Hand-over note: incubator shaker, after a visit to a contract biology laboratory

They grow cultures in conical flasks and have run out of floor. They want a stackable incubator shaker: a heated cabinet with a platform that swirls the flasks on a level circular orbit. Other laboratories ask for the same. Plan on 400 units a year.

**Flasks.** At least eight of 250 ml (85 mm across) and two of 2 l (160 mm across, 280 mm tall) in one run, 7 kg in all with medium. Staff rearrange them often and want to check on them without opening the cabinet.

**Motion.** 25.4 mm orbit diameter, fixed by their protocols, at 30 to 350 rpm. Cultures run round the clock, about 6,000 hours a year.

**Heat.** 30 to 50 °C in a 20 °C room.

**Space.** Three units stacked, each usable with the others in place, below 2.2 m in total. Each bay is 1.45 m wide and 0.85 m deep. Their lift table carries 250 kg.

**Handling.** Access from the front only. The necks of the rearmost flasks must come within 100 mm of the cabinet's front. No hand force above 70 N. People lean on whatever is open: allow 200 N anywhere along its edge, without damage or tipping.

**Accidents and cleaning.** A 2 l flask that breaks must not wet the drive. Everything inside is wiped with 70% ethanol, and the platform has to come out without tools. The shaking must stop when the cabinet is opened.

**Connections.** 230 V through an IEC C14 inlet, with three units on one 16 A circuit. Nine-pin RS-232 socket for their data logger. Laboratory safety to IEC 61010-1.

**Price.** A premium product. Reliability counts for more than the last saving, but it isn't a one-off instrument.

# The design

### What 350 rpm does to a flask

The orbit radius is 12.7 mm. At 350 rpm (36.7 rad/s) the sideways acceleration is 0.0127 × 36.7² = 17 m/s², or 1.7 g. A grippy mat would need a friction coefficient of 1.7, so the flasks need clamps. I size the drive for 400 rpm, where the figure is 22 m/s².

The moving mass is about 26 kg: 10 kg of platform, 7 kg of flasks, and the rest sub-platform and bearing plate. At 400 rpm it pulls with 26 × 0.0127 × 41.9² = 580 N.

### A door that carries the platform

Stacking rules out a top lid. A side-hinged door 1 m wide would sweep 1 m into the aisle and support nothing. A door that folds down reaches about 0.55 m and serves as a table, so I choose that.

The platform slides out on two acetal strips on the door, up to two stop pins. Telescopic runners would have to orbit with the table and add moving mass. On the level, dry sliding takes about (97 + 69 N) × 0.33 = 55 N with full flasks; the strips' lead-in ramps add to that.

The door weighs 16.8 kg. Held level, it needs 42 N·m, which is 81 N at the hand and too much. A damped gas spring that pulls with 200 N on an 83 mm arm takes off 16.6 N·m and leaves 49 N.

Two folding stays stop the door. With 200 N on one corner, one stay carries about 200 × 0.551 / 0.121 = 910 N, plus 200 N from door and platform. That puts about 310 MPa into the lower link beside its stop notch, so the links are 17-4PH stainless.

### Three cranks make the circle

A single crank would need a second mechanism to keep the platform from turning. Three equal cranks, 190.5 mm apart, do both jobs. One is driven and the bearing plate drags the other two round.

Each shaft runs in two 6004 bearings, 24 mm apart at their centres. The crank pin's bearing sits 107 mm above the lower one. At 350 rpm each pin carries 148 N if they share equally, so the upper bearing of an undriven shaft sees 148 × 107 / 24 = 660 N. With a rating of about 9.4 kN, this load alone would allow over 100,000 hours; the tilting load on top of it is to be tested.

Housing and upper plate are both cast iron, so their bore pitches grow alike at the same temperature. The housing lies below the warm chamber; if it runs 20 K cooler, the pitches differ by 190.5 × 11×10⁻⁶ × 20 = 0.04 mm, which a warm run must show to be harmless. Each is bored in one set-up.

The counterweight is a half disc of 138 mm radius, 24 mm thick: ⅔ × 138³ × 24 × 7.85×10⁻⁶ = 330 kg·mm, which cancels the pull of 26 kg on the throw. It turns below the load, so a rocking couple remains. A 50 W, 2000 rpm motor drives through a ribbed belt at 170/40 = 4.25, so 470 rpm is available.

### Holding the platform, and letting it go

The platform is 760 × 460 × 8 mm aluminium with a grid of M5 holes, so clamps can move. Two places at the front stay undrilled, where a flask could swirl against the shut door's guide strips. It carries nine small and two large clamps of spring stainless.

Loaded, it pulls forward with 16.9 × 22.3 = 377 N at 400 rpm. Two lever latches set to 200 N each keep it seated on two wedges and under six sloped tabs. Four tapered pins hold the front sideways to 0.3 mm each way.

### Warm air beside the chamber

A heated floor would compete with the drive opening. The heater sits instead in a box behind the right wall. A fan draws air through a perforated baffle and over a 500 W element, then blows it back.

The chamber has about 2.4 m² of wall. Foam of 0.04 W/mK lies 15 mm thick on its top (0.5 m²) and 20 mm thick on most of the rest. At 40 K difference that loses about 0.5 × 107 + 1.9 × 80 = 205 W. The remaining power covers the double-glazed window, the bare sides of the heater box and the bare wall round it, the drive opening and warming up. Two thermostats in series cut the heater without the controller's help.

### Keeping two litres out of the drive

The floor outside the drive opening measures 0.33 m². Two litres stand 6 mm deep, or 7 to 8 with the cover's rim in the way. At the door the front sheet rises 10 mm above the floor as a lip, welded tight to the liner; without it the liquid would run out when the door opens. The apron ends 12 mm above the floor, to pass over the lip. A welded curb 12 mm high surrounds the drive opening. Over it sits a domed cover with a collar and a V-ring at each shaft.

### Carrying two more units

Two loaded units above bring 4 kN. Four corner posts, 32 mm square with 2 mm walls, take it at about 4 MPa, so the 1.5 mm shell doesn't have to. They stand about 30 mm outside the base, so the 4 mm deck under them is to be load-tested. Six M12 and three M6 bolts join each pair of units. The lowest unit stands on six feet. On the others the feet come off, and the base lies flat on the unit below.

### Making 400 a year

- **Sheet:** shell, liner and door are laser-cut, bent and powder-coated, which needs no hard tooling. The baffle is turret-punched.
- **Castings:** sand-cast with 2° draft, then machined.
- **Trims, spill cover and keypad film:** thermoformed and routed, with draft and round corners.
- **Tubes, bars and angles:** sawn stock. The stay brackets are milled from 17-4PH bar.
- **Bought:** motor, belt, bearings, fan, heater, glazing, hinge, gas spring, catches, latches, power supply and connectors.

### Order of assembly

1. Weld and coat the base, and fit the feet.
2. Build the shafts into the housing, bolt it down, add the motor and tension the belt.
3. Weld and coat the cabinet bare, push the foam in through its open bottom, lower it on the base and screw it from below.
4. Fit heater, baffle and fan, then spill cover, bearing plate and sub-platform.
5. Slide in the platform, hang the door, and fit fascia and electrics.

For a new belt, the platform, sub-platform, bearing plate and cover come off and no bearing is pulled.

### Check against the brief

The model that follows still lacks four changes called for below: longer latch levers, a platform switch, a quicker fixing for the clamps, and fuses and cut-out reset within reach from the front. They hold up the release of any unit.

- **Stack:** met, 700 + 2 × 634 = 1,968 mm, below 2,200. An upper unit's open door clears the shut one below it by only about 4 mm.
- **Bay:** size met, 1,277 × 772 mm over sockets and trims, in 1,450 × 850. The mains switch and data socket are on the right side, 85 mm back, so the bay's spare 170 mm belongs there. The fuses, about 600 mm back, and the cut-out's reset, behind the service panel, are out of easy reach from the front: they must move forward, as a stack of nearly 600 kg on levelling feet can't be pulled out for them. Behind the cabinet, 78 mm remain for the mains plug.
- **Lift table:** met, 193 kg of 250.
- **Flasks:** number met, nine and two. There is 373 mm under the door opening's top edge, so a 280 mm flask has 93 mm to lift out, and needs 86 to leave its clamp. The 2 l flasks have no extra hold-down; their grip at full speed is to be tested. Rearranging isn't easy yet: a clamp has one or four screws, set in thread-locking fluid. A fixing for frequent moves must be worked out.
- **View:** partly met. The 436 × 286 mm window shows the middle, and the outer flasks only at an angle. The buyer must say whether that will do: a wider one pushes the guide strips outward and makes the door heavier.
- **Orbit:** met, 25.4 mm.
- **Speed:** the belt ratio allows 350 rpm; reaching it with a full load, and running steadily at 30 rpm, are to be tested.
- **Heat and running hours:** to be tested.
- **Reach:** met, 65 mm of 100 to the rear row's centres. The platform's last 145 mm stay in the chamber.
- **Hand force:** missed. The door needs an estimated 61 N at its catches, but a latch set to 200 N takes about 110 N on its lever. A softer setting eases the hand and lets the platform work loose at speed, so the levers must be twice as long, which takes 110 / 2 = 55 N and leaves some room for a firmer setting. Apron and sub-platform have to make space for them; the first unit must settle the setting. The push that seats a 2 l flask in its clamp and the pull up the guide strips' ramps are to be tested too.
- **Leaning:** to be tested. The links are strong enough; the M4 threads of their pivot screws, which the load also bends, must still be worked out. The stays' brackets reach about 170 MPa in bending, and plain stainless angle yields at 205, which is too close under a leaning person. They are therefore aged 17-4PH like the links, which yields above 500 MPa but costs more than sawn angle. Against tipping, an estimated 420 N·m hold the unit against less than 260.
- **Spill:** to be tested. The front lip of 10 mm is about 2 mm higher than the spill and 2 mm lower than the drive's curb, so the unit must stand level.
- **Ethanol:** to be tested on the ABS cover. Whether its vapour can ignite at the heater, which reaches 300 °C, must be worked out.
- **Platform out without tools:** met, hand latches free it, and emptied it lifts over the 14 mm stop pins at 97 / 2 = 49 N a hand.
- **Circuit:** met, 3 × 800 VA / 230 V = 10.4 A of 16.
- **Inlet and data socket:** both fitted; the link to the logger is to be tested.
- **Stop on opening:** a magnet and reed switch do this; to be tested.
- **IEC 61010-1:** to be tested.
- **Price:** not costed, which must be done before release.

Two more points stay open. The balance is fixed, so an empty platform leaves about 120 N at 350 rpm and a missing one about 290 N, which no sensor is sure to notice. A platform switch that limits the speed must be added, and the pull that a stack withstands, rocking couple included, worked out. And the top unit's platform lies 1.55 m above the floor. To reach its flasks safely, every three-high stack needs a wide step, 0.5 m high, with a handrail and castors that lock under the user's weight. It isn't in the model yet. It must roll clear of the lower doors and leaves the platform 1.05 m above the user's feet. Whether its rail and the open top door leave each other room must be tried before such a stack is released. The emptied platform must come down on the lift table.

design.py (build123d, millimetres) builds the pieces and their assembly, and ends with product, the parts list, where each made piece names the folder of its shop programs. Its other words: bodies: what moves as one, the first standing still; joins: how the copies of a body hold; joints: a tree, each at 0 in the pose drawn; stops: copies that meet at the end of a range; loops: pins that close a linkage; couples: gears, screws, belts and cables; followers: pushed along until they touch; springs: their two ends; order: each copy with the way it comes from, and how far; show: about six seconds of the product at work; stands: false if it is held, hung or bolted down; mounted: what a wall, door or bench holds; bends: pressed aside as the other moves; part_of: the larger machine; limbs: a latch, tab or flap that bends as part of its piece; carries: the load of its use; yearly: how many are made in a year; spec: the ratings, loads, sizes and flows of such a product; harnesses: wires and cables with their ends, holds and runs, cut to length. Part 1 of 4:

FILE: design.py
import math
from functools import cache
from itertools import pairwise

from build123d import *

# The cabinet's front face is x = 0 and its left side y = 0; its large sheets are built from that corner.

FRONT, REAR, RIGHT, LEFT, UP, DOWN = (1, 0, 0), (-1, 0, 0), (0, 1, 0), (0, -1, 0), (0, 0, 1), (0, 0, -1)
SIDES = (-1, 1)
ABOVE, BELOW = (Align.CENTER, Align.CENTER, Align.MIN), (Align.CENTER, Align.CENTER, Align.MAX)
CUT = Mode.SUBTRACT
CLEAR = {2.9: 3.2, 3: 3.4, 3.5: 4, 4: 4.5, 4.2: 4.5, 4.8: 5.5, 5: 5.5, 6: 6.6, 8: 9, 12: 13.5}  # hole for each screw
PILOT = {2.9: 2.2, 3.5: 2.7, 4.2: 3.3, 4.8: 3.8}  # core hole for each tapping screw
DRILL_POINT = 0.3  # diameters, at 118 degrees
EDGE_BREAK = 0.3  # by hand, on the open cut edges of pieces that are too large to tumble
CLINCH = {4: (5.4, 7.9, 2), 5: (6.4, 8.7, 2), 6: (8.7, 11, 4)}  # shank, body and height of each clinch nut

# Shell
DEPTH, WIDTH, DECK_Z, TOP_Z = 686, 1270, 140, 700
X_MID, Y_MID = -DEPTH / 2, WIDTH / 2
SHELL_T, THIN_T, SEAM, FLANGE = 1.5, 1.2, 0.2, 40
SLIT, SLIT_IN, SLIT_BACK_Z = 1.2, 36, 641
SIDE_SLITS = [((-645, -53), TOP_Z - SLIT_IN), (-DEPTH + SLIT_IN, (151, 634)), (-SLIT_IN, (151, 661))]
BACK_SLITS = [(52, 432), (474, 906), (944, 1220)]
VENT_L, VENT_W, VENT_PITCH, VENT_COUNT, VENT_DROP = 25, 5.5, (19, 28.5), (11, 7), 10
BACK_VENT, PANEL_VENT = (-DEPTH, 1105, 265), (-495, WIDTH, 305)
PANEL_X, PANEL_Z, PANEL_LAP = (-645, -125), (165, 660), 20  # service panel on the right
POST, POST_T, POST_IN, BAR_W, BAR_T = 32, 2, 26, 32, 12  # posts and tapped bars that carry the unit above
BAR_Z = TOP_Z - SHELL_T - BAR_T
POST_Z = (DECK_Z + SHELL_T + BAR_Z) / 2
PANEL_SCREWS = [(x, WIDTH, z) for x in (PANEL_X[0] + 10, PANEL_X[1] - 10) for z in (PANEL_Z[0] + 50, PANEL_Z[1] - 50)]

DECK_T, DECK_INSET = 4, 5
BASE_L, BASE_W, TUBE_W, TUBE_H, TUBE_T, SIDE_T = 614, 1170, 50, 70, 3, 12
BASE_Z = DECK_Z - DECK_T - TUBE_H
TUBE_X, CROSS_Y = [X_MID + s * (BASE_L - TUBE_W) / 2 for s in SIDES], (350, 650)
FOOT_D, FOOT_PITCH, FOOT_H, FOOT_STUD = 80, 515, 32, 55
FOOT_BUSH, FOOT_BUSH_L = 24, 22  # welded in flush, so that the base lies flat on the unit below
FEET = [(x, Y_MID + k * FOOT_PITCH) for x in TUBE_X for k in (-1, 0, 1)]
RAIL_H, RAIL_W, RAIL_T, RAIL_BOLT_Z, RAIL_BOLTS = 65, 50, 5, 32, (-207, -44, 207)
STACK_PITCH, STACK_IN, WASHER_T = 254, 22, 3
STACK = [k * STACK_PITCH for k in (-1, 0, 1)]
TOP_BAR_L, REAR_BAR_L = DEPTH - 2 * DECK_INSET, WIDTH - 2 * STACK_IN - BAR_W
STOP_L, STOP_W, STOP_T = 612, 25, 3
STOP_X = X_MID - BASE_L / 2 - 15
TOP_PLUGS = [(X_MID + x, y, TOP_Z) for y in (STACK_IN, WIDTH - STACK_IN) for x in STACK]
REAR_PLUGS = [(STOP_X, Y_MID + y, TOP_Z) for y in STACK]
DECK_SCREWS = [(X_MID + k * 137.5, y, DECK_Z - DECK_T) for y in (16, WIDTH - 16) for k in range(-2, 3)]
DECK_SCREWS += [(x, 84 + k * 206, DECK_Z - DECK_T) for x in (16 - DEPTH, -22) for k in range(6)]

# Chamber
MID, CHAMBER_W, CHAMBER_X, FLOOR_Z, CEILING_Z, MOUTH_Z, CHAMBER_R = 500, 864, -586, 212, 677, 660, 15
WALL_L, WALL_R = MID - CHAMBER_W / 2, MID + CHAMBER_W / 2
LAGGING, TOP_LAGGING, TOP_STRIPS, LAGGING_X, PAD_T = 20, 15, 4, -12, 8
WELL_X, WELL_W, WELL_L = -360, 500, 360  # opening over the drive
CURB, CURB_R, CURB_H = (WELL_L - 8, WELL_W - 8), 26, 12  # inside of the curb that stands round it, under the cover's dome
FRONT_LIP = 10  # keeps a spill in when the door opens; apron, guide strips and damper bracket pass over it
COVER_X, COVER_W, COVER_H, COVER_T, COVER_R = (-572, -105), 600, 19.6, 2.7, 12
SPONGE_T, COVER_Z, COLLAR_D, COLLAR_T = 3, FLOOR_Z + 2, 76, 4  # gasket under the rim, collars round the shafts
COVER_HOLES = [(x - WELL_X, s * (COVER_W / 2 - 15), 0) for x in (COVER_X[0] + 15, sum(COVER_X) / 2, COVER_X[1] - 15) for s in SIDES]
COVER_SCREWS = [(WELL_X + x, MID + y, COVER_Z + COVER_T) for x, y, _ in COVER_HOLES]
BAFFLE_X, BAFFLE_Z, GRILLE_D, GRILLE_PITCH, FAN_GRILLE_PITCH = (-560, -60), (235, 655), 7, (14, 12), (9, 8)
BAFFLE_Y = WALL_R - THIN_T
BAFFLE_SCREWS = [(x, BAFFLE_Y, z) for x in (BAFFLE_X[0] + 12, BAFFLE_X[1] - 12) for z in (BAFFLE_Z[0] + 15, sum(BAFFLE_Z) / 2, BAFFLE_Z[1] - 15)]
BOX_X, BOX_Y, BOX_Z = (-535, -85), 1006, (250, 646)  # heater box
BOX_DRAINS = [(x, BAFFLE_Y, BOX_Z[0] + 3) for x in (BOX_X[0] + 15, BOX_X[1] - 15)]  # back into the chamber
FAN, FAN_S, FAN_T, FAN_PITCH, FAN_BORE, FAN_FLANGE = (-230, WALL_R, 575), 120, 38, 105, 115.6, 5
FAN_SCREWS = [(FAN[0] + a * FAN_PITCH / 2, BAFFLE_Y, FAN[2] + b * FAN_PITCH / 2) for a in SIDES for b in SIDES]
HEATER, HEATER_L, HEATER_LEGS, HEATER_D, FIN_D, TAG_T = (BOX_X[0] + THIN_T, 970, 400), 350, 40, 8.5, 24, 0.8
GLANDS = [(BOX_X[0], HEATER[1], HEATER[2] + s * HEATER_LEGS / 2) for s in SIDES]
CUT_OUTS, CUT_OUT_PITCH = [(x, BOX_Y, 520) for x in (-470, -400)], 24
CUT_OUT_SCREWS = [(x, y + 0.7, z + s * CUT_OUT_PITCH / 2) for x, y, z in CUT_OUTS for s in SIDES]
PROBE_CLIP, PROBE_L = (-400, BAFFLE_Y, 419), 40
PROBE = (PROBE_CLIP[0], BAFFLE_Y - 3.2, PROBE_CLIP[2] + 10)
BAFFLE_GROMMET, BOX_GROMMET = (-110, BAFFLE_Y, 580), (-125, BOX_Y, 560)
GASKET_W, GASKET_H, GASKET_WALL, GASKET_Y, GASKET_Z = 24, 19, 0.8, 467, (183, 686)  # the shut door squeezes it with about 25 N
GASKET_OUTLINE = [(0, 0, 0), (GASKET_W, 0, 0), (GASKET_W, GASKET_H, 6), (9, GASKET_H, 6), (9, 2, 1), (0, 2, 0)]
GASKET_HOLLOW = [(9 + GASKET_WALL, 2, 1), (GASKET_W - GASKET_WALL, 2, 1),
                 *[(x, GASKET_H - GASKET_WALL, 6 - GASKET_WALL) for x in (GASKET_W - GASKET_WALL, 9 + GASKET_WALL)]]

# Door and fascia
DOOR_W, FASCIA_Y, PAN_IN, PAN_Z, FACE_X, LINING_X = 1000, (1004, WIDTH), 5, (146, 694), 46, 16
DOOR_BACK, DOOR_HALF, DOOR_RETURN, LINING_HALF = LINING_X + THIN_T, DOOR_W / 2 - PAN_IN, 35, 474
WINDOW_Z, WINDOW, WINDOW_R, PANE_LAP, PANE_T, SEAL_T, SPACER_T = 415, (436, 286), 25, 12, 4, 2, 16
PANE, PANE_R = (WINDOW[0] + 2 * PANE_LAP, WINDOW[1] + 2 * PANE_LAP), 10
SEAL_WINDOW = [v - 6 for v in WINDOW]
FOAM, FOAM_T, FOAM_R, FOAM_Z, FOAM_WINDOW = (876, 530), 10, 5, 425, [v + 4 for v in PANE]
WINDOW_X = (DOOR_BACK + FACE_X - THIN_T) / 2
# Each trim: height of its outer edge, then of its crease and its lip at the cabinet's left, middle and right
TOP_TRIM, LOW_TRIM = (699, (585, 614, 595), (557, 578, 528)), (130, (242, 217, 244), (266, 248, 301))
TRIM_BACK, TRIM_SHOULDER, TRIM_PEAK, TRIM_BULGE, TRIM_T, TRIM_R, TRIM_DRAFT = 17, 53, 82.5, 7.5, 2.7, 6, 3
TRIM_LEAN, TRIM_NOTCH, NOTCH_R = math.tan(math.radians(TRIM_DRAFT)), PAN_IN - 0.5, 3
BLOCK, BLOCK_Z, BLOCK_HOLES = (20, 60, 40), (200, 630), [(0, 49, -10), (0, 49, 10)]
BLOCK_IN = TRIM_T + SEAM + (FACE_X - TRIM_BACK) * TRIM_LEAN
HINGE_L, HINGE_LEAF, HINGE_T, KNUCKLE, HINGE_HOLE = 900, 30, 1.5, 7, 23
HINGE = (KNUCKLE / 2, MID, PAN_Z[0] - HINGE_T + KNUCKLE / 2)
ACCESS_HOLE = 10  # to reach the hinge screws through the trim
HINGE_SCREWS = [k * 160 - 400 for k in range(6)]
FRAME_SCREWS = [(HINGE_T, MID + y, HINGE[2] + HINGE_HOLE) for y in HINGE_SCREWS]
LEAF_SCREWS = [(HINGE[0] + HINGE_HOLE, MID + y, PAN_Z[0] - HINGE_T) for y in HINGE_SCREWS]
RETAINER_W, RETAINER_X, RETAINER_Z = 14, LINING_X - THIN_T, (175, 684)  # screwed strips frame the lining, outside the gasket
RETAINER_Y, SIDE_FIXINGS, CROSS_FIXINGS = LINING_HALF - RETAINER_W / 2, (RETAINER_Z[0], 280, 420, 560, 665), [k * 220 for k in range(-2, 3)]
LINING_SCREWS = [(RETAINER_X, MID + s * RETAINER_Y, z) for s in SIDES for z in SIDE_FIXINGS]
RETAINER_SCREWS = [(RETAINER_X, MID + y, z) for z in RETAINER_Z for y in CROSS_FIXINGS]
CATCH_Y, CATCH_Z, CATCH_PITCH, STRIKE_PITCH = 480, 615, 53, 24
BALL_R, BALL_Z, BALL_OUT = 3, 6.4, 5.25
BARREL_OUT, BALL_SPRING = 3.5, (4, 5.6, 11)  # bore, outside and fitted length of the spring behind each ball
BALL_SEAT = BALL_OUT + math.sqrt(BALL_R**2 - (BALL_SPRING[0] / 2) ** 2)
CATCH_SCREWS = [(2, MID + s * CATCH_Y, CATCH_Z + k * CATCH_PITCH / 2) for s in SIDES for k in SIDES]
BALLS = [(BALL_Z, MID + s * CATCH_Y, CATCH_Z + k * BALL_OUT) for s in SIDES for k in SIDES]
STRIKE_SCREWS = [(DOOR_BACK - 1.5, MID + s * CATCH_Y, CATCH_Z + k * STRIKE_PITCH / 2) for s in SIDES for k in SIDES]
REED, REED_HOLE, MAGNET, MAGNET_PITCH = (0, 981, 679), 16, (DOOR_BACK, 983, 672), 22
MAGNET_SCREWS = [(DOOR_BACK - 2, MAGNET[1], MAGNET[2] + s * MAGNET_PITCH / 2) for s in SIDES]

# Folding stays and damper, as (x, z) with the door shut
DOOR_SWING, STAY_TOP, STAY_PIVOT = 90, (7.5, 325), (11, 316)
UPPER_LINK, LOWER_LINK, LINK_W, LINK_T, LINK_GAP, LINK_TAIL = 128.2, 119.2, 11, 3, 0.3, 18
LINK_Y = [DOOR_HALF - LINK_GAP - k * (LINK_T + LINK_GAP) for k in range(3)]  # outer faces of lower link, upper link and bracket
PIVOT_HOLE, PIN_HOLE, STAY_ANGLE, STAY_FIXINGS = 5.1, 2.98, (20, 15, LINK_T, 38), [(s * 13, 8, 0) for s in SIDES]
STAY_SCREWS = [(LINK_T, MID + s * (LINK_Y[2] - y), STAY_TOP[1] + x) for s in SIDES for x, y, _ in STAY_FIXINGS]
PIVOT_FLOAT, PIVOT_SLOT = 2, 5.2  # slots at elbow and lug let the folded stay hang free; the open door pulls on their ends
STAY_DOUBLER = ((-40, 40), (-6, 54))  # behind the front sheet; the right one is welded to a post of its own
LUG_X, LUG_Z, LUG_HOLES = (19, 45), (294, 337), [(33, 304), (33, 326)]
# The strut is a damped gas spring that pulls, and so carries two fifths of the open door
DAMPER_TOP, DAMPER_LOW, DAMPER_RISE, DAMPER_D, DAMPER_ROD, DAMPER_BODY = (-70, 487), (-16, 231), 11, 15, 6, 200
DAMPER_Y, DAMPER_NECK, ROD_L = WALL_L + DAMPER_RISE, 18, 190
DAMPER_BORE, BORE_SPAN, PISTON_L = 13, (60, 206), 8  # its gas lies between the piston and the end where the rod comes out
DAMPER_ANGLE, DAMPER_FIXINGS = (40, 40, 4, 30), [(s * 8, 22, 0) for s in SIDES]
DAMPER_SCREWS = [(LINING_X, DAMPER_Y + DAMPER_RISE + y, DAMPER_LOW[1] + x) for x, y, _ in DAMPER_FIXINGS]
DOUBLER_Y, DOUBLER_Z, DOUBLER_T = (60, 230), (210, 330), 5  # spreads the damper's pull over the lining
STUD_L = 12.5

# Drive
THROW, SHAFT_CIRCLE, DRIVE_X = 12.7, 110, -282
SHAFTS = [(SHAFT_CIRCLE * math.cos(math.radians(a)), SHAFT_CIRCLE * math.sin(math.radians(a))) for a in (180, -60, 60)]
BORE, RACE, BEARING_W, RING_SPLIT = 20, 42, 12, 27  # ball bearing 6004, sealed, clearance C3
JOURNAL, PIN_D, SEAT_D, SEAT_LEAD = BORE + 0.01, BORE - 0.02, RACE - 0.02, 1  # k5; the crank pins f5, so that their bearings slide on; N7
SEAT_Z, SEAT_HOLE, BOSS_D, RIB_W, CAST_RIM, CAST_DRAFT, BORE_GROOVE = 6, 36, 64, 10, 46, 2, (44.5, 1.85)
HOUSING, CRANK_PLATE = dict(plate=14, rib=34, high=47, stack=36, tap=8), dict(plate=12, rib=18, high=24, stack=12, tap=5)
JIG_SINK, JIG_HOLES = (14, 4), [(x / 4, y / 4) for x, y in SHAFTS]  # the screws that hold a casting on the mill lie below its face
CAST_HOLES = [tuple(Vector(SHAFT_CIRCLE / 2 + 28, s * 45).rotate(Axis.Z, a))[:2] for a in (0, 120, 240) for s in SIDES]
# Heights on the eccentric shaft, from the deck
SHAFT_END, SHANK_Z, PULLEY_Z, PULLEY_W, WEIGHT_T, WEB_T, NECK_H, PIN_H = 2.5, SEAT_Z + HOUSING["stack"], 49, 14, 24, 18, 8, 15.5
WEB_Z = PULLEY_Z + PULLEY_W + WEIGHT_T
PIN_Z = WEB_Z + WEB_T + NECK_H
HUB_D, SHANK_D, WEB_D, GROOVE_W, CLIP_T = 25, 24.98, 52, 1.3, 1.2
SHAFT_GROOVES = {20: 19, 25: 23.9}  # DIN 471
KEY_W, KEY_H, KEY_L, KEY_SINK, KEY_TOP = 8, 7, 32, 4, 15.8  # DIN 6885
KEY_Z = PULLEY_Z + 3 + KEY_L / 2
WEIGHT_R, WEIGHT_HUB = 138, 32  # cancels 26 kg on the throw
PULLEY_D, PINION_D, PINION_H, BELT_CENTRES = 170, 40, 24, 206
RIBS, RIB_PITCH, RIB_TOP, RIB_ROOT, RIB_DEPTH, BELT_BACK = 4, 2.34, 2, 0.4, 2.2, 1.6  # ribbed belt, section PJ
RIB_Z = [PULLEY_W / 2 + (k - (RIBS - 1) / 2) * RIB_PITCH for k in range(RIBS)]
MOTOR_D, MOTOR_H, MOTOR_SHAFT, MOTOR_FLAT, MOTOR_CIRCLE, MOUNT_T, MOUNT_Z = 80, 42, 8, 3.5, 32, 3, 45
MOUNT_SLOTS = [(a * 72, b * 20) for a in SIDES for b in SIDES]
MAIN = (DRIVE_X + SHAFTS[0][0], MID)
MOTOR = (MAIN[0], MID + BELT_CENTRES)

# Sub-platform and platform, from the platform's middle on its underside
PLATFORM, PLATFORM_X, TRAY_T, TRAY_H, TRAY_FRONT = (460, 760, 8), -328, 4, 30, 208
TABLE = (PLATFORM_X + THROW, MID, DECK_Z + PIN_Z + BEARING_W + SEAT_Z + TRAY_T)
TRAY_HALF, TRAY_REAR = PLATFORM[1] / 2 + 4.5, -PLATFORM[0] / 2 - 4.5
TONGUE_Y, TONGUE_H, TONGUE_SLOT, SLOT_DROP = (159, 267), 50, (6.6, 13), 2.9  # once coated, the four slots take their pins together
TAB, TAB_RISE, TAB_GAP, TABS = (14, 35), 8, 0.15, [k * 120 - 300 for k in range(6)]  # the tabs slope down to the platform's edge; coats fill the gap
# The latches draw two notches in the platform's rear edge onto wedges, and four pins behind the apron into the tongues' slots
WEDGE_L, WEDGE_W, WEDGE_ANGLE, WEDGES = 10, 26, 20, [(TRAY_REAR + TRAY_T, y) for y in (TABS[1], TABS[-2])]
WEDGE_GAP = 0.2  # the notches lie so much deeper, as room for the coats on their flanks
LOCATOR_Y = [s * y for s in SIDES for y in (TONGUE_Y[0] + 29, TONGUE_Y[1] - 29)]
LOCATOR, LOCATOR_THREAD, TOMMY_D, TOMMY_Z = [(6, 0), (6, 29), (3, 29), (3, 36), (1.2, 42)], 11, 4, 22
TRAY_SINK = 11.2
TRAY_SCREWS = [(DRIVE_X - PLATFORM_X + x, y, 0) for x, y in CAST_HOLES]
GRID, PLATFORM_SINK = (25, 32.5), 8
CLAMP_HOLES = [(j * GRID[0], i * GRID[1], PLATFORM[2]) for j in range(-8, 9) for i in range(-10, 11)
               if (i + j) % 2 == 0 and (j, abs(i)) != (8, 8)]  # a flask there could touch the shut door's guide strips
TRIM_SHEET, APRON_X, APRON_H, NOTCH_Y, LIP_Z, LIP_L = 3, 242, 51, 155, -23, 18
APRON_SCREWS = [(219, y, -TRIM_SHEET) for y in (-330, -100, 100, 330)]
HANDLE_H, HANDLE_L, HANDLE_LOW, HANDLE_FOOT, HANDLE_GAP = 95, 200, 25, 25, 1
HANDLE_HOLES = [(x, TRAY_HALF - 17.5, TRIM_SHEET) for x in (-200, -70, 70, 200)]
LATCH_Y, LATCH_Z, LATCH_CUT, LATCH_PIVOT, LATCH_SWING = 282, -32, (85, 26), (-7, 9), 70
LATCH_SCREW, STRAP_T = (-20, 71.5, 0), 1.5  # the bracket that holds each latch in the apron
BUTTON, BUTTON_SIZE, BUTTON_T, BUTTON_STROKE = (1.5, 73, 0), (15, 16), 6, 2.5
# Under each button a spring pushes a bolt into a notch in the lever's end; a cam on the button draws it back
LEVER_END, LEVER_TOE, BUTTON_FLOOR, BUTTON_LUG = 63, 2, BUTTON[0] - BUTTON_T - BUTTON_STROKE, (1, 4, 17.5)
BOLT_T, BOLT_W, BOLT_BITE, BOLT_LEAD, BOLT_TAIL, LATCH_PLAY = 4, 8, 1.2, 1.5, 71.5, 0.1
CAM_Y, CAM_W, CAM_TIP, CAM_SLOT, CAM_SLOPE = 68.5, 3, 0.8, 3, math.tan(math.radians(35))
BOLT_THROW, BOLT_SEAT = BUTTON_STROKE * CAM_SLOPE, (BUTTON_FLOOR + BOLT_T / 2, BOLT_TAIL, 0)
SPRING_D, SPRING_WIRE, SPRING_L = 3.7, 0.55, 10
TRAVEL = 400
# Guide strips end just below the apron when the door is down
GUIDE_Y, GUIDE_T, GUIDE_Z, GUIDE_RAMP, STOP_PIN_D, STOP_PIN_H = 255, 15, (225, 495), (20, 60), 10, 14
GUIDE_PILOT, STOP_THREAD = 16, 14
GUIDE_H = LINING_X - HINGE[0] + TABLE[2] - APRON_H - 0.3 - HINGE[2]
STOP_PIN_Z = HINGE[2] + TABLE[0] + APRON_X + TRAVEL + STOP_PIN_D / 2 - HINGE[0]
GUIDE_SCREWS = (GUIDE_Z[0] + 20, sum(GUIDE_Z) / 2, GUIDE_Z[1] - 20)
# Clamps for conical flasks of 250 ml (85 across) and 2 l (160 across); each finger as (radius, height)
SMALL = dict(fingers=4, w=15, t=0.5, r=2, base=30, girdle=2.5, wire=0.4, finger=[(0, 0), (35, 0), (46.5, 14), (34, 53), (40, 62)])
LARGE = dict(fingers=5, w=30, t=0.6, r=2.6, base=56, girdle=5, wire=0.7, finger=[(0, 0), (62, 0), (83, 22), (62, 95), (73, 84.5)])
SMALL_AT = [(j * GRID[0], i * GRID[1]) for j, i in [(2, -2), (-6, -10), (-4, -6), (6, -10), (4, -6), (5, 1), (6, 10), (-6, 10), (-6, 6)]]
LARGE_AT = [(j * GRID[0], i * GRID[1]) for j, i in [(-4, 0), (1, 5)]]
FINGER_SWING = 11  # the flask's belly spreads the fingers nearly so far
LARGE_HOLES = [(a * GRID[0], b * GRID[1], 0) for a in SIDES for b in SIDES]
CLAMP_FLOOR, FLOOR_HOLE = 3, 8  # hard strip takes no dimple, so a countersunk disc keeps the screws below the glass
SLEEVE_D, SLEEVE_BORE, SLEEVE_L = 9, 4.8, 42

# Controls and electrics
KEYPAD, KEYPAD_T, KEY_SIZE, KEY_T = (FACE_X, sum(FASCIA_Y) / 2, 412), 2, (21, 15), 8
OVERLAY_T, OVERLAY_LAP, EMBOSS, EMBOSS_SLOPE = 0.3, 2, 0.5, 60  # one embossed film seals the keypad, and laps over the lens
KEY_INSET = 1
KEYS = [(-34.5, -19.5), (-11.5, -22), (11.5, -22), (34.5, -19.5)]
DISPLAY, DISPLAY_Z, LENS_W = (70, 24), 14, 74
FASCIA_SCREWS = [(-SHELL_T, KEYPAD[1] + s * 45, z) for s in SIDES for z in (PAN_Z[0] + 18, PAN_Z[1] - 18)]
FASCIA_GROMMET = (0, KEYPAD[1], 330)
BOARD_T, BOARD_R, STANDOFF, BUSH_L, SWITCH_H, KEY_STEM, KEY_SOCKET = 1.6, 2, 12, 10, 9.5, 3.5, 3.8
DISPLAY_BOARD, MAIN_BOARD = (112, 78), (160, 110)
DISPLAY_HOLES, MAIN_HOLES = ([(a * (w / 2 - 5), b * (h / 2 - 5)) for a in columns for b in SIDES]
                             for (w, h), columns in ((DISPLAY_BOARD, SIDES), (MAIN_BOARD, (-1, 0, 1))))
CHASSIS_X, CHASSIS_Y, CHASSIS_TOP, CHASSIS_T = (-560, -150), 1075, 490, 2
CHASSIS_SCREWS = [(sum(CHASSIS_X) / 2 + k * 170, CHASSIS_Y + 14, DECK_Z + CHASSIS_T) for k in (-1, 0, 1)]
BOARD, SUPPLY, RELAY = (-370, CHASSIS_Y + STANDOFF - CHASSIS_T, 245), (-465, CHASSIS_Y, 405), (-230, CHASSIS_Y, 405)
SUPPLY_SIZE, SUPPLY_HOLES = (159, 97, 30), [(a * 58.5, b * 38.5) for a in SIDES for b in SIDES]
RELAY_HOLES = [(s * 23.8, 0) for s in SIDES]
INLET, INLET_CUT, EARTH = (-DEPTH, 1190, 608), (27.5, 20), (-DEPTH, 1061, 577)
EARTH_NUTS, EARTH_NUT_H = (0.6, 6.3, 14), 4.7  # for the stud, for the incoming earth alone, and for the three bonding wires
PANEL_EARTH, TAB_H = (-570, WIDTH, 560), 12
SWITCH, SWITCH_CUT = (-85, WIDTH, 230), (30.2, 22.2)
FUSES, FUSE_HOLE = [(x, WIDTH, 673) for x in (-615, -580)], 13  # next to the inlet
PORT, PORT_CUT, PORT_PITCH = (SWITCH[0], WIDTH, 180), (19, 11), 25  # nine-pin D socket
PORT_SCREWS = [(PORT[0] + s * PORT_PITCH / 2, WIDTH + 1, PORT[2]) for s in SIDES]


def on(point, way=UP, along=None):
    """A place whose z points along way."""
    return Plane(point, along or (RIGHT if way in (FRONT, REAR) else FRONT), way).location


def spot(place, x=0, y=0, z=0):
    return tuple((place * Pos(x, y, z)).position)


def slab(x, y, z, mode=Mode.ADD):
    """A box between two values on each axis."""
    with Locations(tuple(sum(span) / 2 for span in (x, y, z))):
        Box(*(abs(b - a) for a, b in (x, y, z)), mode=mode)


def about(middle, size):
    return middle - size / 2, middle + size / 2


def holes(points, way, d, reach=8):
    with Locations(*[on(p, way) for p in points]):
        Cylinder(d / 2, 2 * reach, mode=CUT)


def blind_holes(points, way, d, depth):
    with Locations(*[on(p, way) for p in points]):
        add(turned((0, 0), (d / 2, 0), (d / 2, depth), (0, depth + DRILL_POINT * d)), mode=CUT)


def window(place, size, r=0, reach=8):
    """Cuts an opening with round corners."""
    with BuildPart(mode=Mode.PRIVATE) as tool:
        Box(*size, 2 * reach)
        if r:
            fillet(tool.edges().filter_by(Axis.Z), r)
    add(place * tool.part, mode=CUT)


def break_ends():
    """Breaks the cut edges at both ends of a section that runs along x."""
    first, *_, last = faces().sort_by(Axis.X)
    chamfer(first.edges() + last.edges(), EDGE_BREAK)


def turned(*corners):
    """A round body about z from its outline of (radius, height)."""
    with BuildPart() as body:
        with BuildSketch(Plane.XZ):
            Polygon(*corners, align=None)
        revolve(axis=Axis.Z)
    return body.part


def folded(plane, span, corners, t, r=None):
    """Bent sheet that lies to the left of the line through corners, and runs square to their plane over span."""
    r, points = r or t, [Vector(*c) for c in corners]
    lefts = [(b - a).normalized().rotate(Axis.Z, 90) for a, b in pairwise(points)]
    other = [p + (a + b) * t / (1 + a.dot(b)) for p, a, b in zip(points, lefts[:1] + lefts, lefts + lefts[-1:])]
    outer = [a.cross(b).Z > 0 for a, b in pairwise(lefts)]
    way = Vector([abs(v) for v in plane.z_dir])
    with BuildPart() as sheet:
        with BuildSketch(Plane(way * min(span), plane.x_dir, plane.z_dir)):
            with BuildLine():
                FilletPolyline(*points, radius=[r + t * k for k in outer])
                FilletPolyline(*other, radius=[r + t * (not k) for k in outer])
                Line(points[0], other[0])
                Line(points[-1], other[-1])
            make_face()
        extrude(amount=abs(span[1] - span[0]), dir=way)
    return sheet.part


def rounded(corners):
    """A face from corners of (x, y, radius)."""
    with BuildSketch() as face:
        Polygon(*[c[:2] for c in corners], align=None)
        for x, y, r in corners:
            if r:
                fillet(face.vertices().sort_by_distance((x, y, 0))[0], r)
    return face.sketch


def vents(place):
    """Two sets of upright slots, one half a pitch aside and a little lower."""
    with BuildPart() as slot:
        with BuildSketch():
            SlotOverall(VENT_L, VENT_W, rotation=90)
        extrude(amount=2 * SHELL_T, both=True)
    sets = [place * Pos(s * VENT_PITCH[0] / 4, -s * VENT_DROP / 2) for s in SIDES]
    return [at * cell * slot.part for at in sets for cell in GridLocations(*VENT_PITCH, *VENT_COUNT).local_locations]


def box_section(w, h, wall, length, r):
    with BuildPart() as tube:
        with BuildSketch(Plane.YZ):
            RectangleRounded(w, h, r)
            RectangleRounded(w - 2 * wall, h - 2 * wall, r - wall, mode=CUT)
        extrude(amount=length / 2, both=True)
    return tube.part


def angle_section(w, h, wall, length):
    with BuildPart() as bar:
        slab(about(0, length), (0, w), (0, wall))
        slab(about(0, length), (0, wall), (0, h))
    return bar.part


# Places that several pieces share
BACK_FACE, FRONT_FACE = on(BACK_VENT, FRONT), on(KEYPAD, FRONT)
AT_TABLE, AT_PLATFORM = Pos(TABLE), Pos(TABLE) * Pos(0, 0, PLATFORM[2])
AT_SHAFTS = [Pos(DRIVE_X + x, MID + y, DECK_Z) for x, y in SHAFTS]
AT_MOTOR, AT_TAG = Pos(*MOTOR, DECK_Z), on(GLANDS[1], REAR, UP)
AT_RAILS = [Pos(X_MID, Y_MID + s * BASE_W / 2, BASE_Z) * Rot(0, 0, 90 - 90 * s) for s in SIDES]
AT_STOP = Pos(X_MID - BASE_L / 2, Y_MID, BASE_Z) * Rot(0, 0, 90)
AT_BOARD, AT_SUPPLY, AT_RELAY = on(BOARD, RIGHT, REAR), on(SUPPLY, RIGHT), on(RELAY, RIGHT)
AT_DISPLAY, AT_OVERLAY = FRONT_FACE * Pos(0, 0, -THIN_T - BUSH_L - BOARD_T), FRONT_FACE * Pos(0, 0, KEYPAD_T)
AT_KEYS = [AT_DISPLAY * Pos(x, y, BOARD_T) * Rot(0, 0, 180 * (x < 0)) for x, y in KEYS]
AT_LATCHES = [AT_TABLE * Pos(APRON_X, s * LATCH_Y, LATCH_Z) * Rot(90 - 90 * s, 0, 0) for s in SIDES]
AT_BALL_SPRINGS = [on((BALL_Z, MID + s * CATCH_Y, CATCH_Z + k * BALL_SEAT), (0, 0, k)) for s in SIDES for k in SIDES]
DOOR_BLOCKS, FASCIA_BLOCKS = ([Pos(FACE_X, y - s * BLOCK_IN, z) * Rot(90 + 90 * s, 0, 0) for z in BLOCK_Z for y, s in zip(span, SIDES)]
                              for span in ((0, DOOR_W), FASCIA_Y))
DOOR_BLOCK_SCREWS, FASCIA_BLOCK_SCREWS = ([spot(b, -THIN_T, y, z) for b in blocks for _, y, z in BLOCK_HOLES]
                                          for blocks in (DOOR_BLOCKS, FASCIA_BLOCKS))
HOUSING_BOLTS = [(DRIVE_X + x, MID + y, DECK_Z - DECK_T) for x, y in CAST_HOLES]
MOUNT_SCREWS = [spot(AT_MOTOR, x, y, MOUNT_T) for x, y in MOUNT_SLOTS]
MOTOR_HOLES = [tuple(Vector(MOTOR_CIRCLE, 0, MOUNT_Z).rotate(Axis.Z, a)) for a in range(0, 360, 90)]
RELAY_SCREWS = [spot(AT_RELAY, *p) for p in RELAY_HOLES]
TIE_H, LOOM_Z, MOTOR_LEAD_Z = 5, CHASSIS_TOP - 14, DECK_Z + 14  # cable tie mounts
DECK_TIES = {"well": on((MOTOR[0], 830, DECK_Z), UP, RIGHT), "deck": on((-200, 990, DECK_Z), UP, FRONT),
             "corner": on((-115, 1070, DECK_Z), UP, RIGHT), "sill": on((-115, 1180, DECK_Z), UP, RIGHT)}
FRONT_TIES = {name: on((-SHELL_T, y, z), REAR, DOWN)
              for name, y, z in [("lintel", 1050, 630), ("jamb", 1070, 490), ("upright", 1090, 350), ("fascia", FASCIA_GROMMET[1], 280)]}
WALL_TIES = {name: on((-110, WIDTH - SHELL_T, z), LEFT, DOWN) for name, z in [("wall", 440), ("low wall", 330)]}
CHASSIS_TIES = {name: on((x, CHASSIS_Y, z), RIGHT) for name, x, z in [
    ("rear", -535, LOOM_Z), ("middle", -360, LOOM_Z), ("front", -180, LOOM_Z), ("chamber", -235, 335), ("door", -200, 300), ("display", -200, 265),
    ("data", -200, 225), ("drive", -235, 180)]}
TIE_MOUNTS = DECK_TIES | FRONT_TIES | WALL_TIES | CHASSIS_TIES


def heading(a, b):
    return (Vector(*b) - Vector(*a)).normalized()


def corner_angle(a, b, opposite):
    return math.degrees(math.acos((a * a + b * b - opposite**2) / (2 * a * b)))


SPAN_SHUT = math.dist(STAY_TOP, STAY_PIVOT)
SPAN_OPEN = math.dist(STAY_TOP, (HINGE[0] + STAY_PIVOT[1] - HINGE[2], HINGE[2] + HINGE[0] - STAY_PIVOT[0]))
ELBOW = tuple(Vector(*STAY_TOP) + heading(STAY_TOP, STAY_PIVOT).rotate(Axis.Z, -corner_angle(UPPER_LINK, SPAN_SHUT, LOWER_LINK)) * UPPER_LINK)[:2]
ELBOW_LEFT = 180 - corner_angle(UPPER_LINK, LOWER_LINK, SPAN_OPEN)  # what the stop pin leaves of the fold


def link_place(a, b, y):
    """A flat piece in the plane y, its x from a to b."""
    return on((a[0], y, a[1]), LEFT, (heading(a, b).X, 0, heading(a, b).Y))


def stay_point(p, s, y):
    return p[0], MID + s * y, p[1]


AT_TUBE, AT_ROD = link_place(DAMPER_TOP, DAMPER_LOW, DAMPER_Y) * Rot(180, 0, 0), link_place(DAMPER_LOW, DAMPER_TOP, DAMPER_Y)


# Base

def make_deck(deburred=True):
    with BuildPart() as deck:
        slab((DECK_INSET - DEPTH, -DECK_INSET), (DECK_INSET, WIDTH - DECK_INSET), (DECK_Z - DECK_T, DECK_Z))
        fillet(deck.edges().filter_by(Axis.Z), 3)
        if deburred:
            chamfer(deck.faces().filter_by(Axis.Z).edges(), EDGE_BREAK)
        holes(DECK_SCREWS, UP, CLEAR[4.8])
        holes(HOUSING_BOLTS, UP, CLEAR[8])
        holes(MOUNT_SCREWS, UP, CLINCH[6][0])
        holes(CHASSIS_SCREWS, UP, 4)
    return deck.part


def make_base_tube():
    with BuildPart() as tube:
        add(box_section(TUBE_W, TUBE_H, TUBE_T, BASE_W - 2 * SIDE_T, 5))
        holes([(k * FOOT_PITCH, 0, -TUBE_H / 2) for k in (-1, 0, 1)], UP, FOOT_BUSH)
    return tube.part


def make_foot_bush():
    return make_ring(12, FOOT_BUSH, FOOT_BUSH_L)


def make_cross_tube():
    with BuildPart() as tube:
        add(box_section(TUBE_W, TUBE_H, TUBE_T, BASE_L - 2 * TUBE_W, 5))
        break_ends()
        holes([(0, 0, -TUBE_H / 2)], UP, 6)  # vent
    return tube.part


def make_side_bar():
    with BuildPart() as bar:
        Box(BASE_L, SIDE_T, TUBE_H, align=ABOVE)
        holes([(x, 0, RAIL_BOLT_Z) for x in RAIL_BOLTS], RIGHT, 12)
    return bar.part


def make_stacking_rail():
    with BuildPart() as rail:  # drilled for either side
        add(angle_section(RAIL_W, RAIL_H, RAIL_T, BASE_L))
        break_ends()
        holes([(x, 0, RAIL_BOLT_Z) for x in {s * x for x in RAIL_BOLTS for s in SIDES}], RIGHT, CLEAR[12])
        holes([(x, RAIL_W - STACK_IN, 0) for x in STACK], UP, CLEAR[12])
    return rail.part


def make_rear_stop():
    with BuildPart() as stop:
        add(angle_section(STOP_W, STOP_W, STOP_T, STOP_L))
        holes([(x, X_MID - BASE_L / 2 - STOP_X, 0) for x in STACK], UP, CLEAR[6])
    return stop.part


# Shell

def make_hood(deburred=True):
    with BuildPart() as hood:
        add(folded(Plane.YZ, (-DEPTH, 0), [(WIDTH - FLANGE, DECK_Z), (WIDTH, DECK_Z), (WIDTH, TOP_Z), (0, TOP_Z), (0, DECK_Z),
                                           (FLANGE, DECK_Z)], SHELL_T))
        for x, z in SIDE_SLITS:
            slab(x if isinstance(x, tuple) else about(x, SLIT), (-1, 2), z if isinstance(z, tuple) else about(z, SLIT), CUT)
        window(on((sum(PANEL_X) / 2, WIDTH, sum(PANEL_Z) / 2), RIGHT), [b - a - 2 * PANEL_LAP for a, b in (PANEL_X, PANEL_Z)], 10)
        holes(TOP_PLUGS, UP, CLEAR[12])
        holes(REAR_PLUGS, UP, CLEAR[6])
        if deburred:
            break_ends()
            chamfer([edge for wall in hood.faces() for edge in wall.inner_wires().edges()], EDGE_BREAK)
        window(on(SWITCH, RIGHT, UP), SWITCH_CUT)
        window(on(PORT, RIGHT), PORT_CUT, 2)
        holes(PORT_SCREWS, RIGHT, CLEAR[3])
        holes(FUSES, RIGHT, FUSE_HOLE)
        holes(PANEL_SCREWS, RIGHT, CLINCH[4][0])
        holes(DECK_SCREWS, UP, PILOT[4.8])
    return hood.part


def end_sheet(x, s, deburred):
    """The front (s = 1) or back of the shell, let into the hood, with its foot flange."""
    with BuildPart() as sheet:
        edge = SHELL_T + SEAM / 2
        slab((x, x - s * SHELL_T), (edge, WIDTH - edge), (DECK_Z + 2 * SHELL_T, TOP_Z - edge))
        fillet(sheet.edges().filter_by(Axis.X).group_by(Axis.Z)[-1], SHELL_T)
        if deburred:
            chamfer(sheet.faces().sort_by(Axis.X)[::s][-1].edges(), EDGE_BREAK)
        add(folded(Plane.XZ, (FLANGE + 2, WIDTH - FLANGE - 2), [(x - s * FLANGE, DECK_Z), (x, DECK_Z), (x, DECK_Z + FLANGE)][::s], SHELL_T))
        holes(DECK_SCREWS, UP, PILOT[4.8])
    return sheet.part


def make_back(deburred=True):
    with BuildPart() as back:
        add(end_sheet(-DEPTH, -1, deburred))
        for span in BACK_SLITS:
            slab(about(-DEPTH, 4), span, about(SLIT_BACK_Z, SLIT), CUT)
        add(vents(BACK_FACE), mode=CUT)
        if deburred:
            chamfer(back.faces().sort_by(Axis.X)[0].inner_wires().edges(), EDGE_BREAK)
        window(on(INLET, REAR), INLET_CUT, 2)
        holes([EARTH], FRONT, CLEAR[5])
    return back.part


def make_front(deburred=True):
    with BuildPart() as front:
        add(end_sheet(0, 1, deburred))
        window(on((0, MID, (FLOOR_Z + MOUTH_Z) / 2), FRONT), (CHAMBER_W, MOUTH_Z - FLOOR_Z), CHAMBER_R)
        with BuildPart(mode=Mode.PRIVATE) as lip:  # welded tight to the liner's floor and walls
            slab((-SHELL_T, 0), (WALL_L, WALL_R), (FLOOR_Z - 1, FLOOR_Z + FRONT_LIP))
            if deburred:
                chamfer(lip.edges().filter_by(Axis.Y).group_by(Axis.Z)[-1], EDGE_BREAK)
        add(lip.part)
        holes(FRAME_SCREWS, FRONT, PILOT[4.2])
        holes(CATCH_SCREWS, FRONT, PILOT[3.5])
        holes(STAY_SCREWS, FRONT, CLEAR[4])
        holes(FASCIA_SCREWS, FRONT, CLEAR[4.2])
        holes([REED], FRONT, REED_HOLE)
        holes([FASCIA_GROMMET], FRONT, 25)
    return front.part


def make_post():
    with BuildPart() as post:
        add(box_section(POST, POST, POST_T, BAR_Z - DECK_Z - SHELL_T, 2 * POST_T))
        holes([(0, POST / 2, 0)], RIGHT, 6)  # vent
    return post.part


def top_bar(length, tap):
    with BuildPart() as bar:
        Box(length, BAR_W, BAR_T, align=ABOVE)
        holes([(x, 0, 0) for x in STACK], UP, tap, BAR_T)
    return bar.part


def make_top_bar():
    return top_bar(TOP_BAR_L, 12)


def make_rear_bar():
    return top_bar(REAR_BAR_L, 6)


def make_service_panel(deburred=True):
    with BuildPart() as panel:
        slab(PANEL_X, (WIDTH, WIDTH + SHELL_T), PANEL_Z)
        fillet(panel.edges().filter_by(Axis.Y), 5)
        add(vents(on(PANEL_VENT, LEFT)), mode=CUT)
        if deburred:
            chamfer(panel.faces().sort_by(Axis.Y)[-1].edges(), EDGE_BREAK)
        holes(PANEL_SCREWS, RIGHT, CLEAR[4])
    return panel.part


# Chamber

def make_liner():
    with BuildPart() as liner:
        add(folded(Plane.YZ, (CHAMBER_X, -SHELL_T), [(WALL_R, CEILING_Z), (WALL_R, FLOOR_Z), (WALL_L, FLOOR_Z), (WALL_L, CEILING_Z)],
                   THIN_T, CHAMBER_R))
        fillet(liner.edges().filter_by(Axis.Y).group_by(Axis.Z)[-1].group_by(Axis.X)[0], THIN_T)
        window(on((WELL_X, MID, FLOOR_Z)), CURB, CURB_R)
        window(on((sum(BOX_X) / 2, WALL_R, sum(BOX_Z) / 2), RIGHT), [b - a - 2 * THIN_T for a, b in (BOX_X, BOX_Z)], 6)
        holes(COVER_SCREWS, UP, PILOT[4.2])
        holes(BAFFLE_SCREWS, RIGHT, CLINCH[4][0])
        holes([(DAMPER_TOP[0], WALL_L, DAMPER_TOP[1])], RIGHT, CLEAR[6])
    return liner.part


def make_well_curb():
    x, y = (size / 2 for size in CURB)
    with BuildPart() as curb:  # TIG-welded tight to the floor all round its outside, it keeps spills out of the drive
        add(folded(Plane.XY, (0, CURB_H), [(x, -SEAM / 2), (x, -y), (-x, -y), (-x, y), (x, y), (x, SEAM / 2)], THIN_T, CURB_R))
    return curb.part


def make_liner_cap():
    with BuildPart() as cap:  # ceiling and rear wall
        add(folded(Plane.XZ, (WALL_L - THIN_T, WALL_R + THIN_T),
                   [(CHAMBER_X, FLOOR_Z - THIN_T), (CHAMBER_X, CEILING_Z), (-SHELL_T, CEILING_Z)], THIN_T))
    return cap.part

def make_heater_box():
    (x0, x1), (z0, z1), rim, corner = BOX_X, BOX_Z, WALL_R + THIN_T, 2 * THIN_T
    with BuildPart() as box:
        add(folded(Plane.XY, (z0 + corner, z1 - corner), [(x1, rim), (x1, BOX_Y), (x0, BOX_Y), (x0, rim)], THIN_T))
        add(folded(Plane.YZ, (x0 + corner, x1 - corner), [(rim, z0), (BOX_Y, z0), (BOX_Y, z1), (rim, z1)], THIN_T))
        for x, z, s in zip(BOX_X, BOX_Z, SIDES):  # the corners close, and are welded tight
            slab((x, x - s * THIN_T), (rim, BOX_Y - corner), BOX_Z)
            slab((x0 + THIN_T + SEAM / 2, x1 - THIN_T - SEAM / 2), (rim, BOX_Y - corner), (z, z - s * THIN_T))
        holes(GLANDS, FRONT, 14.5)
        holes(CUT_OUT_SCREWS, RIGHT, PILOT[2.9])
        holes([BOX_GROMMET], RIGHT, 12)
    return box.part


def grille():
    """Rows of the baffle's holes as (first x, z, count, pitch): the intake field, the band above it and the fan's round outlet."""
    (step, rise), (fan_step, fan_rise) = GRILLE_PITCH, FAN_GRILLE_PITCH
    rows = [(-512 + step / 2 * (k % 2), 275 + k * rise, 27) for k in range(19) if k != 12]
    rows += [(-512, PROBE_CLIP[2], 7), (-512 + 10 * step, PROBE_CLIP[2], 17)]
    rows += [(-480 + step / 2 * (k % 2), FAN[2] + k * rise, 13) for k in range(1, 5)]
    outlet = [(FAN[0] - (n - 1) * fan_step / 2, FAN[2] + k * fan_rise, n, fan_step) for k in range(-6, 7)
              for n in [(13, 12, 11, 12, 11, 8, 7)[abs(k)]]]
    return [(*r, step) for r in rows] + outlet


BAFFLE_HOLES = [(BAFFLE_SCREWS + FAN_SCREWS + BOX_DRAINS, CLEAR[4]), ([PROBE_CLIP], PILOT[3.5]), ([BAFFLE_GROMMET], 12)]


def make_baffle():
    pierced = [(x + k * pitch, z, GRILLE_D) for x, z, n, pitch in grille() for k in range(n)]
    pierced += [(x, z, d) for points, d in BAFFLE_HOLES for x, _, z in points]
    (x0, x1), (z0, z1) = BAFFLE_X, BAFFLE_Z
    with BuildPart() as baffle:
        outline = Wire.make_polygon([(x0, z0), (x1, z0), (x1, z1), (x0, z1)])
        extrude(Plane.XZ.offset(-WALL_R) * Face(outline, [Wire.make_circle(d / 2, Plane((x, z, 0))) for x, z, d in pierced]), THIN_T, clean=False)
    return baffle.part


def make_damper_pad():
    with BuildPart() as pad:
        Box(60, 60, PAD_T, align=ABOVE)
        fillet(pad.edges().filter_by(Axis.Z), 4)
        holes([(0, 0, 0)], UP, 6)
    return pad.part


OUTER_X, OUTER_L, OUTER_R = CHAMBER_X - THIN_T, WALL_L - THIN_T, WALL_R + THIN_T
OUTER_Z = (FLOOR_Z - THIN_T, CEILING_Z + THIN_T)
STRIP_W = CHAMBER_W / TOP_STRIPS


def make_top_lagging():
    with BuildPart() as board:
        slab((OUTER_X - LAGGING, LAGGING_X), (0, STRIP_W), (0, TOP_LAGGING))
    return board.part


def make_rear_lagging():
    with BuildPart() as board:
        slab((OUTER_X - LAGGING, OUTER_X), (OUTER_L - LAGGING, OUTER_R), OUTER_Z)
    return board.part


def make_side_lagging():
    with BuildPart() as board:
        slab((OUTER_X, LAGGING_X), (OUTER_L - LAGGING, OUTER_L), OUTER_Z)
        window(on((DAMPER_TOP[0], OUTER_L, DAMPER_TOP[1]), RIGHT), (74, 74), 5, LAGGING)
    return board.part


def make_floor_lagging():
    with BuildPart() as board:
        slab((OUTER_X, LAGGING_X), (WALL_L + CHAMBER_R, WALL_R - CHAMBER_R), (OUTER_Z[0] - LAGGING, OUTER_Z[0]))
        window(on((WELL_X, MID, OUTER_Z[0])), (WELL_L, WELL_W), 30, LAGGING)
        holes(COVER_SCREWS, UP, 20, 2 * LAGGING)
    return board.part


def make_box_lagging():
    with BuildPart() as board:
        slab(BOX_X, (BOX_Y, BOX_Y + LAGGING), BOX_Z)
        holes(CUT_OUTS + [BOX_GROMMET], RIGHT, 44, LAGGING)
    return board.part


def cover_body(wall=0):
    """The spill cover's inner face, or with wall its outer one."""
    with BuildPart() as body:
        with BuildSketch():
            RectangleRounded(WELL_L + 2 * wall, WELL_W + 2 * wall, 30 + wall)
        extrude(amount=COVER_H - COVER_T + wall, taper=5)
        fillet(body.edges().group_by(Axis.Z)[-1], 5 + wall)
        slab([x - WELL_X for x in COVER_X], about(0, COVER_W), (-10, wall))
        root = body.faces().filter_by(Plane.XY).sort_by(Axis.Z)[-2].inner_wires()[0]
        fillet(root.edges(), 6 - wall)
    return body.part


WEB_HOLE, SPONGE_WINDOW, SPONGE_R = WEB_D + 3, (WELL_L + 20, WELL_W + 20), 40
SHAFT_HOLES = [(DRIVE_X + x - WELL_X, y, COVER_H) for x, y in SHAFTS]


def make_spill_cover():
    with BuildPart() as cover:
        add(cover_body(COVER_T))
        add(cover_body(), mode=CUT)
        fillet(cover.edges().filter_by(Axis.Z), COVER_R)
        holes(SHAFT_HOLES, UP, WEB_HOLE)
        holes(COVER_HOLES, UP, CLEAR[4.8])
    return cover.part


def make_cover_gasket():
    with BuildPart() as sponge:
        slab([x - WELL_X for x in COVER_X], about(0, COVER_W), (0, SPONGE_T))
        fillet(sponge.edges().filter_by(Axis.Z), COVER_R)
        window(Pos(), SPONGE_WINDOW, SPONGE_R)
        holes(COVER_HOLES, UP, CLEAR[4.2])
    return sponge.part


def make_cover_collar():
    return make_ring(WEB_HOLE, COLLAR_D, COLLAR_T)


def gasket(length):
    with BuildPart() as strip:
        with BuildSketch(Plane.YZ):
            add(rounded(GASKET_OUTLINE))
            add(rounded(GASKET_HOLLOW), mode=CUT)
        extrude(amount=length / 2, both=True)
        for s in SIDES:
            split(bisect_by=Plane((s * length / 2, 0, 0), z_dir=(-s, -1, 0)))
    return strip.part


def make_long_gasket():
    return gasket(2 * GASKET_Y)


def make_short_gasket():
    return gasket(GASKET_Z[1] - GASKET_Z[0])


# Door

def make_door_pan(deburred=True):
    (y0, y1), (z0, z1), corner = about(MID, 2 * DOOR_HALF), PAN_Z, 2 * THIN_T
    with BuildPart() as pan:
        section = [(DOOR_BACK, y0 + DOOR_RETURN), (DOOR_BACK, y0), (FACE_X, y0), (FACE_X, y1), (DOOR_BACK, y1), (DOOR_BACK, y1 - DOOR_RETURN)]
        add(folded(Plane.XY, (z0 + corner, z1 - corner), section, THIN_T))
        add(folded(Plane.XZ, (y0 + corner, y1 - corner), [(DOOR_BACK, z0), (FACE_X, z0), (FACE_X, z1), (DOOR_BACK, z1)], THIN_T))
        window(on((FACE_X, MID, WINDOW_Z), FRONT), WINDOW, WINDOW_R)
        if deburred:
            low_rim, *_, top_rim = pan.faces().filter_by(Axis.X).sort_by(Axis.Z)
            chamfer(low_rim.edges() + top_rim.edges() + pan.faces().sort_by(Axis.X)[-1].inner_wires().edges(), EDGE_BREAK)
        holes(DOOR_BLOCK_SCREWS, FRONT, CLEAR[4.2])
        holes(LEAF_SCREWS, UP, CLEAR[4.2])
        holes(LINING_SCREWS + STRIKE_SCREWS + MAGNET_SCREWS, FRONT, PILOT[2.9])
        holes([stay_point(p, s, DOOR_HALF) for s in SIDES for p in LUG_HOLES], RIGHT, CLINCH[5][0])
    return pan.part


def make_door_lining():
    z0, z1 = PAN_Z[0] + THIN_T, PAN_Z[1] - THIN_T - SEAM
    with BuildPart() as lining:
        add(folded(Plane.XZ, about(MID, 2 * (DOOR_HALF - DOOR_RETURN - 2)),
                   [(LINING_X + 20, z1), (LINING_X, z1), (LINING_X, z0), (LINING_X + 20, z0)], THIN_T))
        slab((LINING_X, DOOR_BACK), about(MID, 2 * LINING_HALF), (z0 + 5, z1 - 5))
        window(on((LINING_X, MID, WINDOW_Z), FRONT), WINDOW, WINDOW_R)
        holes(LEAF_SCREWS, UP, PILOT[4.2])
        holes(LINING_SCREWS, FRONT, CLEAR[2.9])
        holes(RETAINER_SCREWS, FRONT, PILOT[2.9])
        holes([(LINING_X, MID + s * GUIDE_Y, z) for s in SIDES for z in GUIDE_SCREWS], FRONT, CLEAR[4.2])
        holes(DAMPER_SCREWS, FRONT, CLEAR[5])
    return lining.part


def make_side_retainer():
    with BuildPart() as strip:
        slab((0, THIN_T), about(0, RETAINER_W), [z + s * RETAINER_W / 2 for z, s in zip(RETAINER_Z, SIDES)])
        holes([(0, 0, z) for z in SIDE_FIXINGS], FRONT, CLEAR[3])
    return strip.part


def make_cross_retainer():
    with BuildPart() as strip:
        slab((0, THIN_T), about(0, 2 * RETAINER_Y - RETAINER_W - 1), about(0, RETAINER_W))
        holes([(0, y, 0) for y in CROSS_FIXINGS], FRONT, CLEAR[3])
    return strip.part


def make_door_foam():
    with BuildPart() as foam:
        Box(*FOAM, FOAM_T, align=ABOVE)
        fillet(foam.edges().filter_by(Axis.Z), FOAM_R)
        window(Pos(0, WINDOW_Z - FOAM_Z), FOAM_WINDOW, FOAM_R, FOAM_T)
    return foam.part


def window_frame(t, inside):
    with BuildPart() as frame:
        with BuildSketch():
            RectangleRounded(*PANE, PANE_R)
            if inside:
                RectangleRounded(*inside, WINDOW_R, mode=CUT)
        extrude(amount=t / 2, both=True)
    return frame.part


def make_pane():
    return window_frame(PANE_T, None)


def make_glazing_spacer():
    return window_frame(SPACER_T, SEAL_WINDOW)  # bar, desiccant and edge seal of the bought unit


def make_window_seal():
    return window_frame(SEAL_T, SEAL_WINDOW)


def sweep_height(heights, y):
    """A line of the trims, which sweeps in one curve over door and fascia."""
    (left, middle, right), u = heights, y / Y_MID - 1
    return middle + (right - left) / 2 * u + ((left + right) / 2 - middle) * u * u
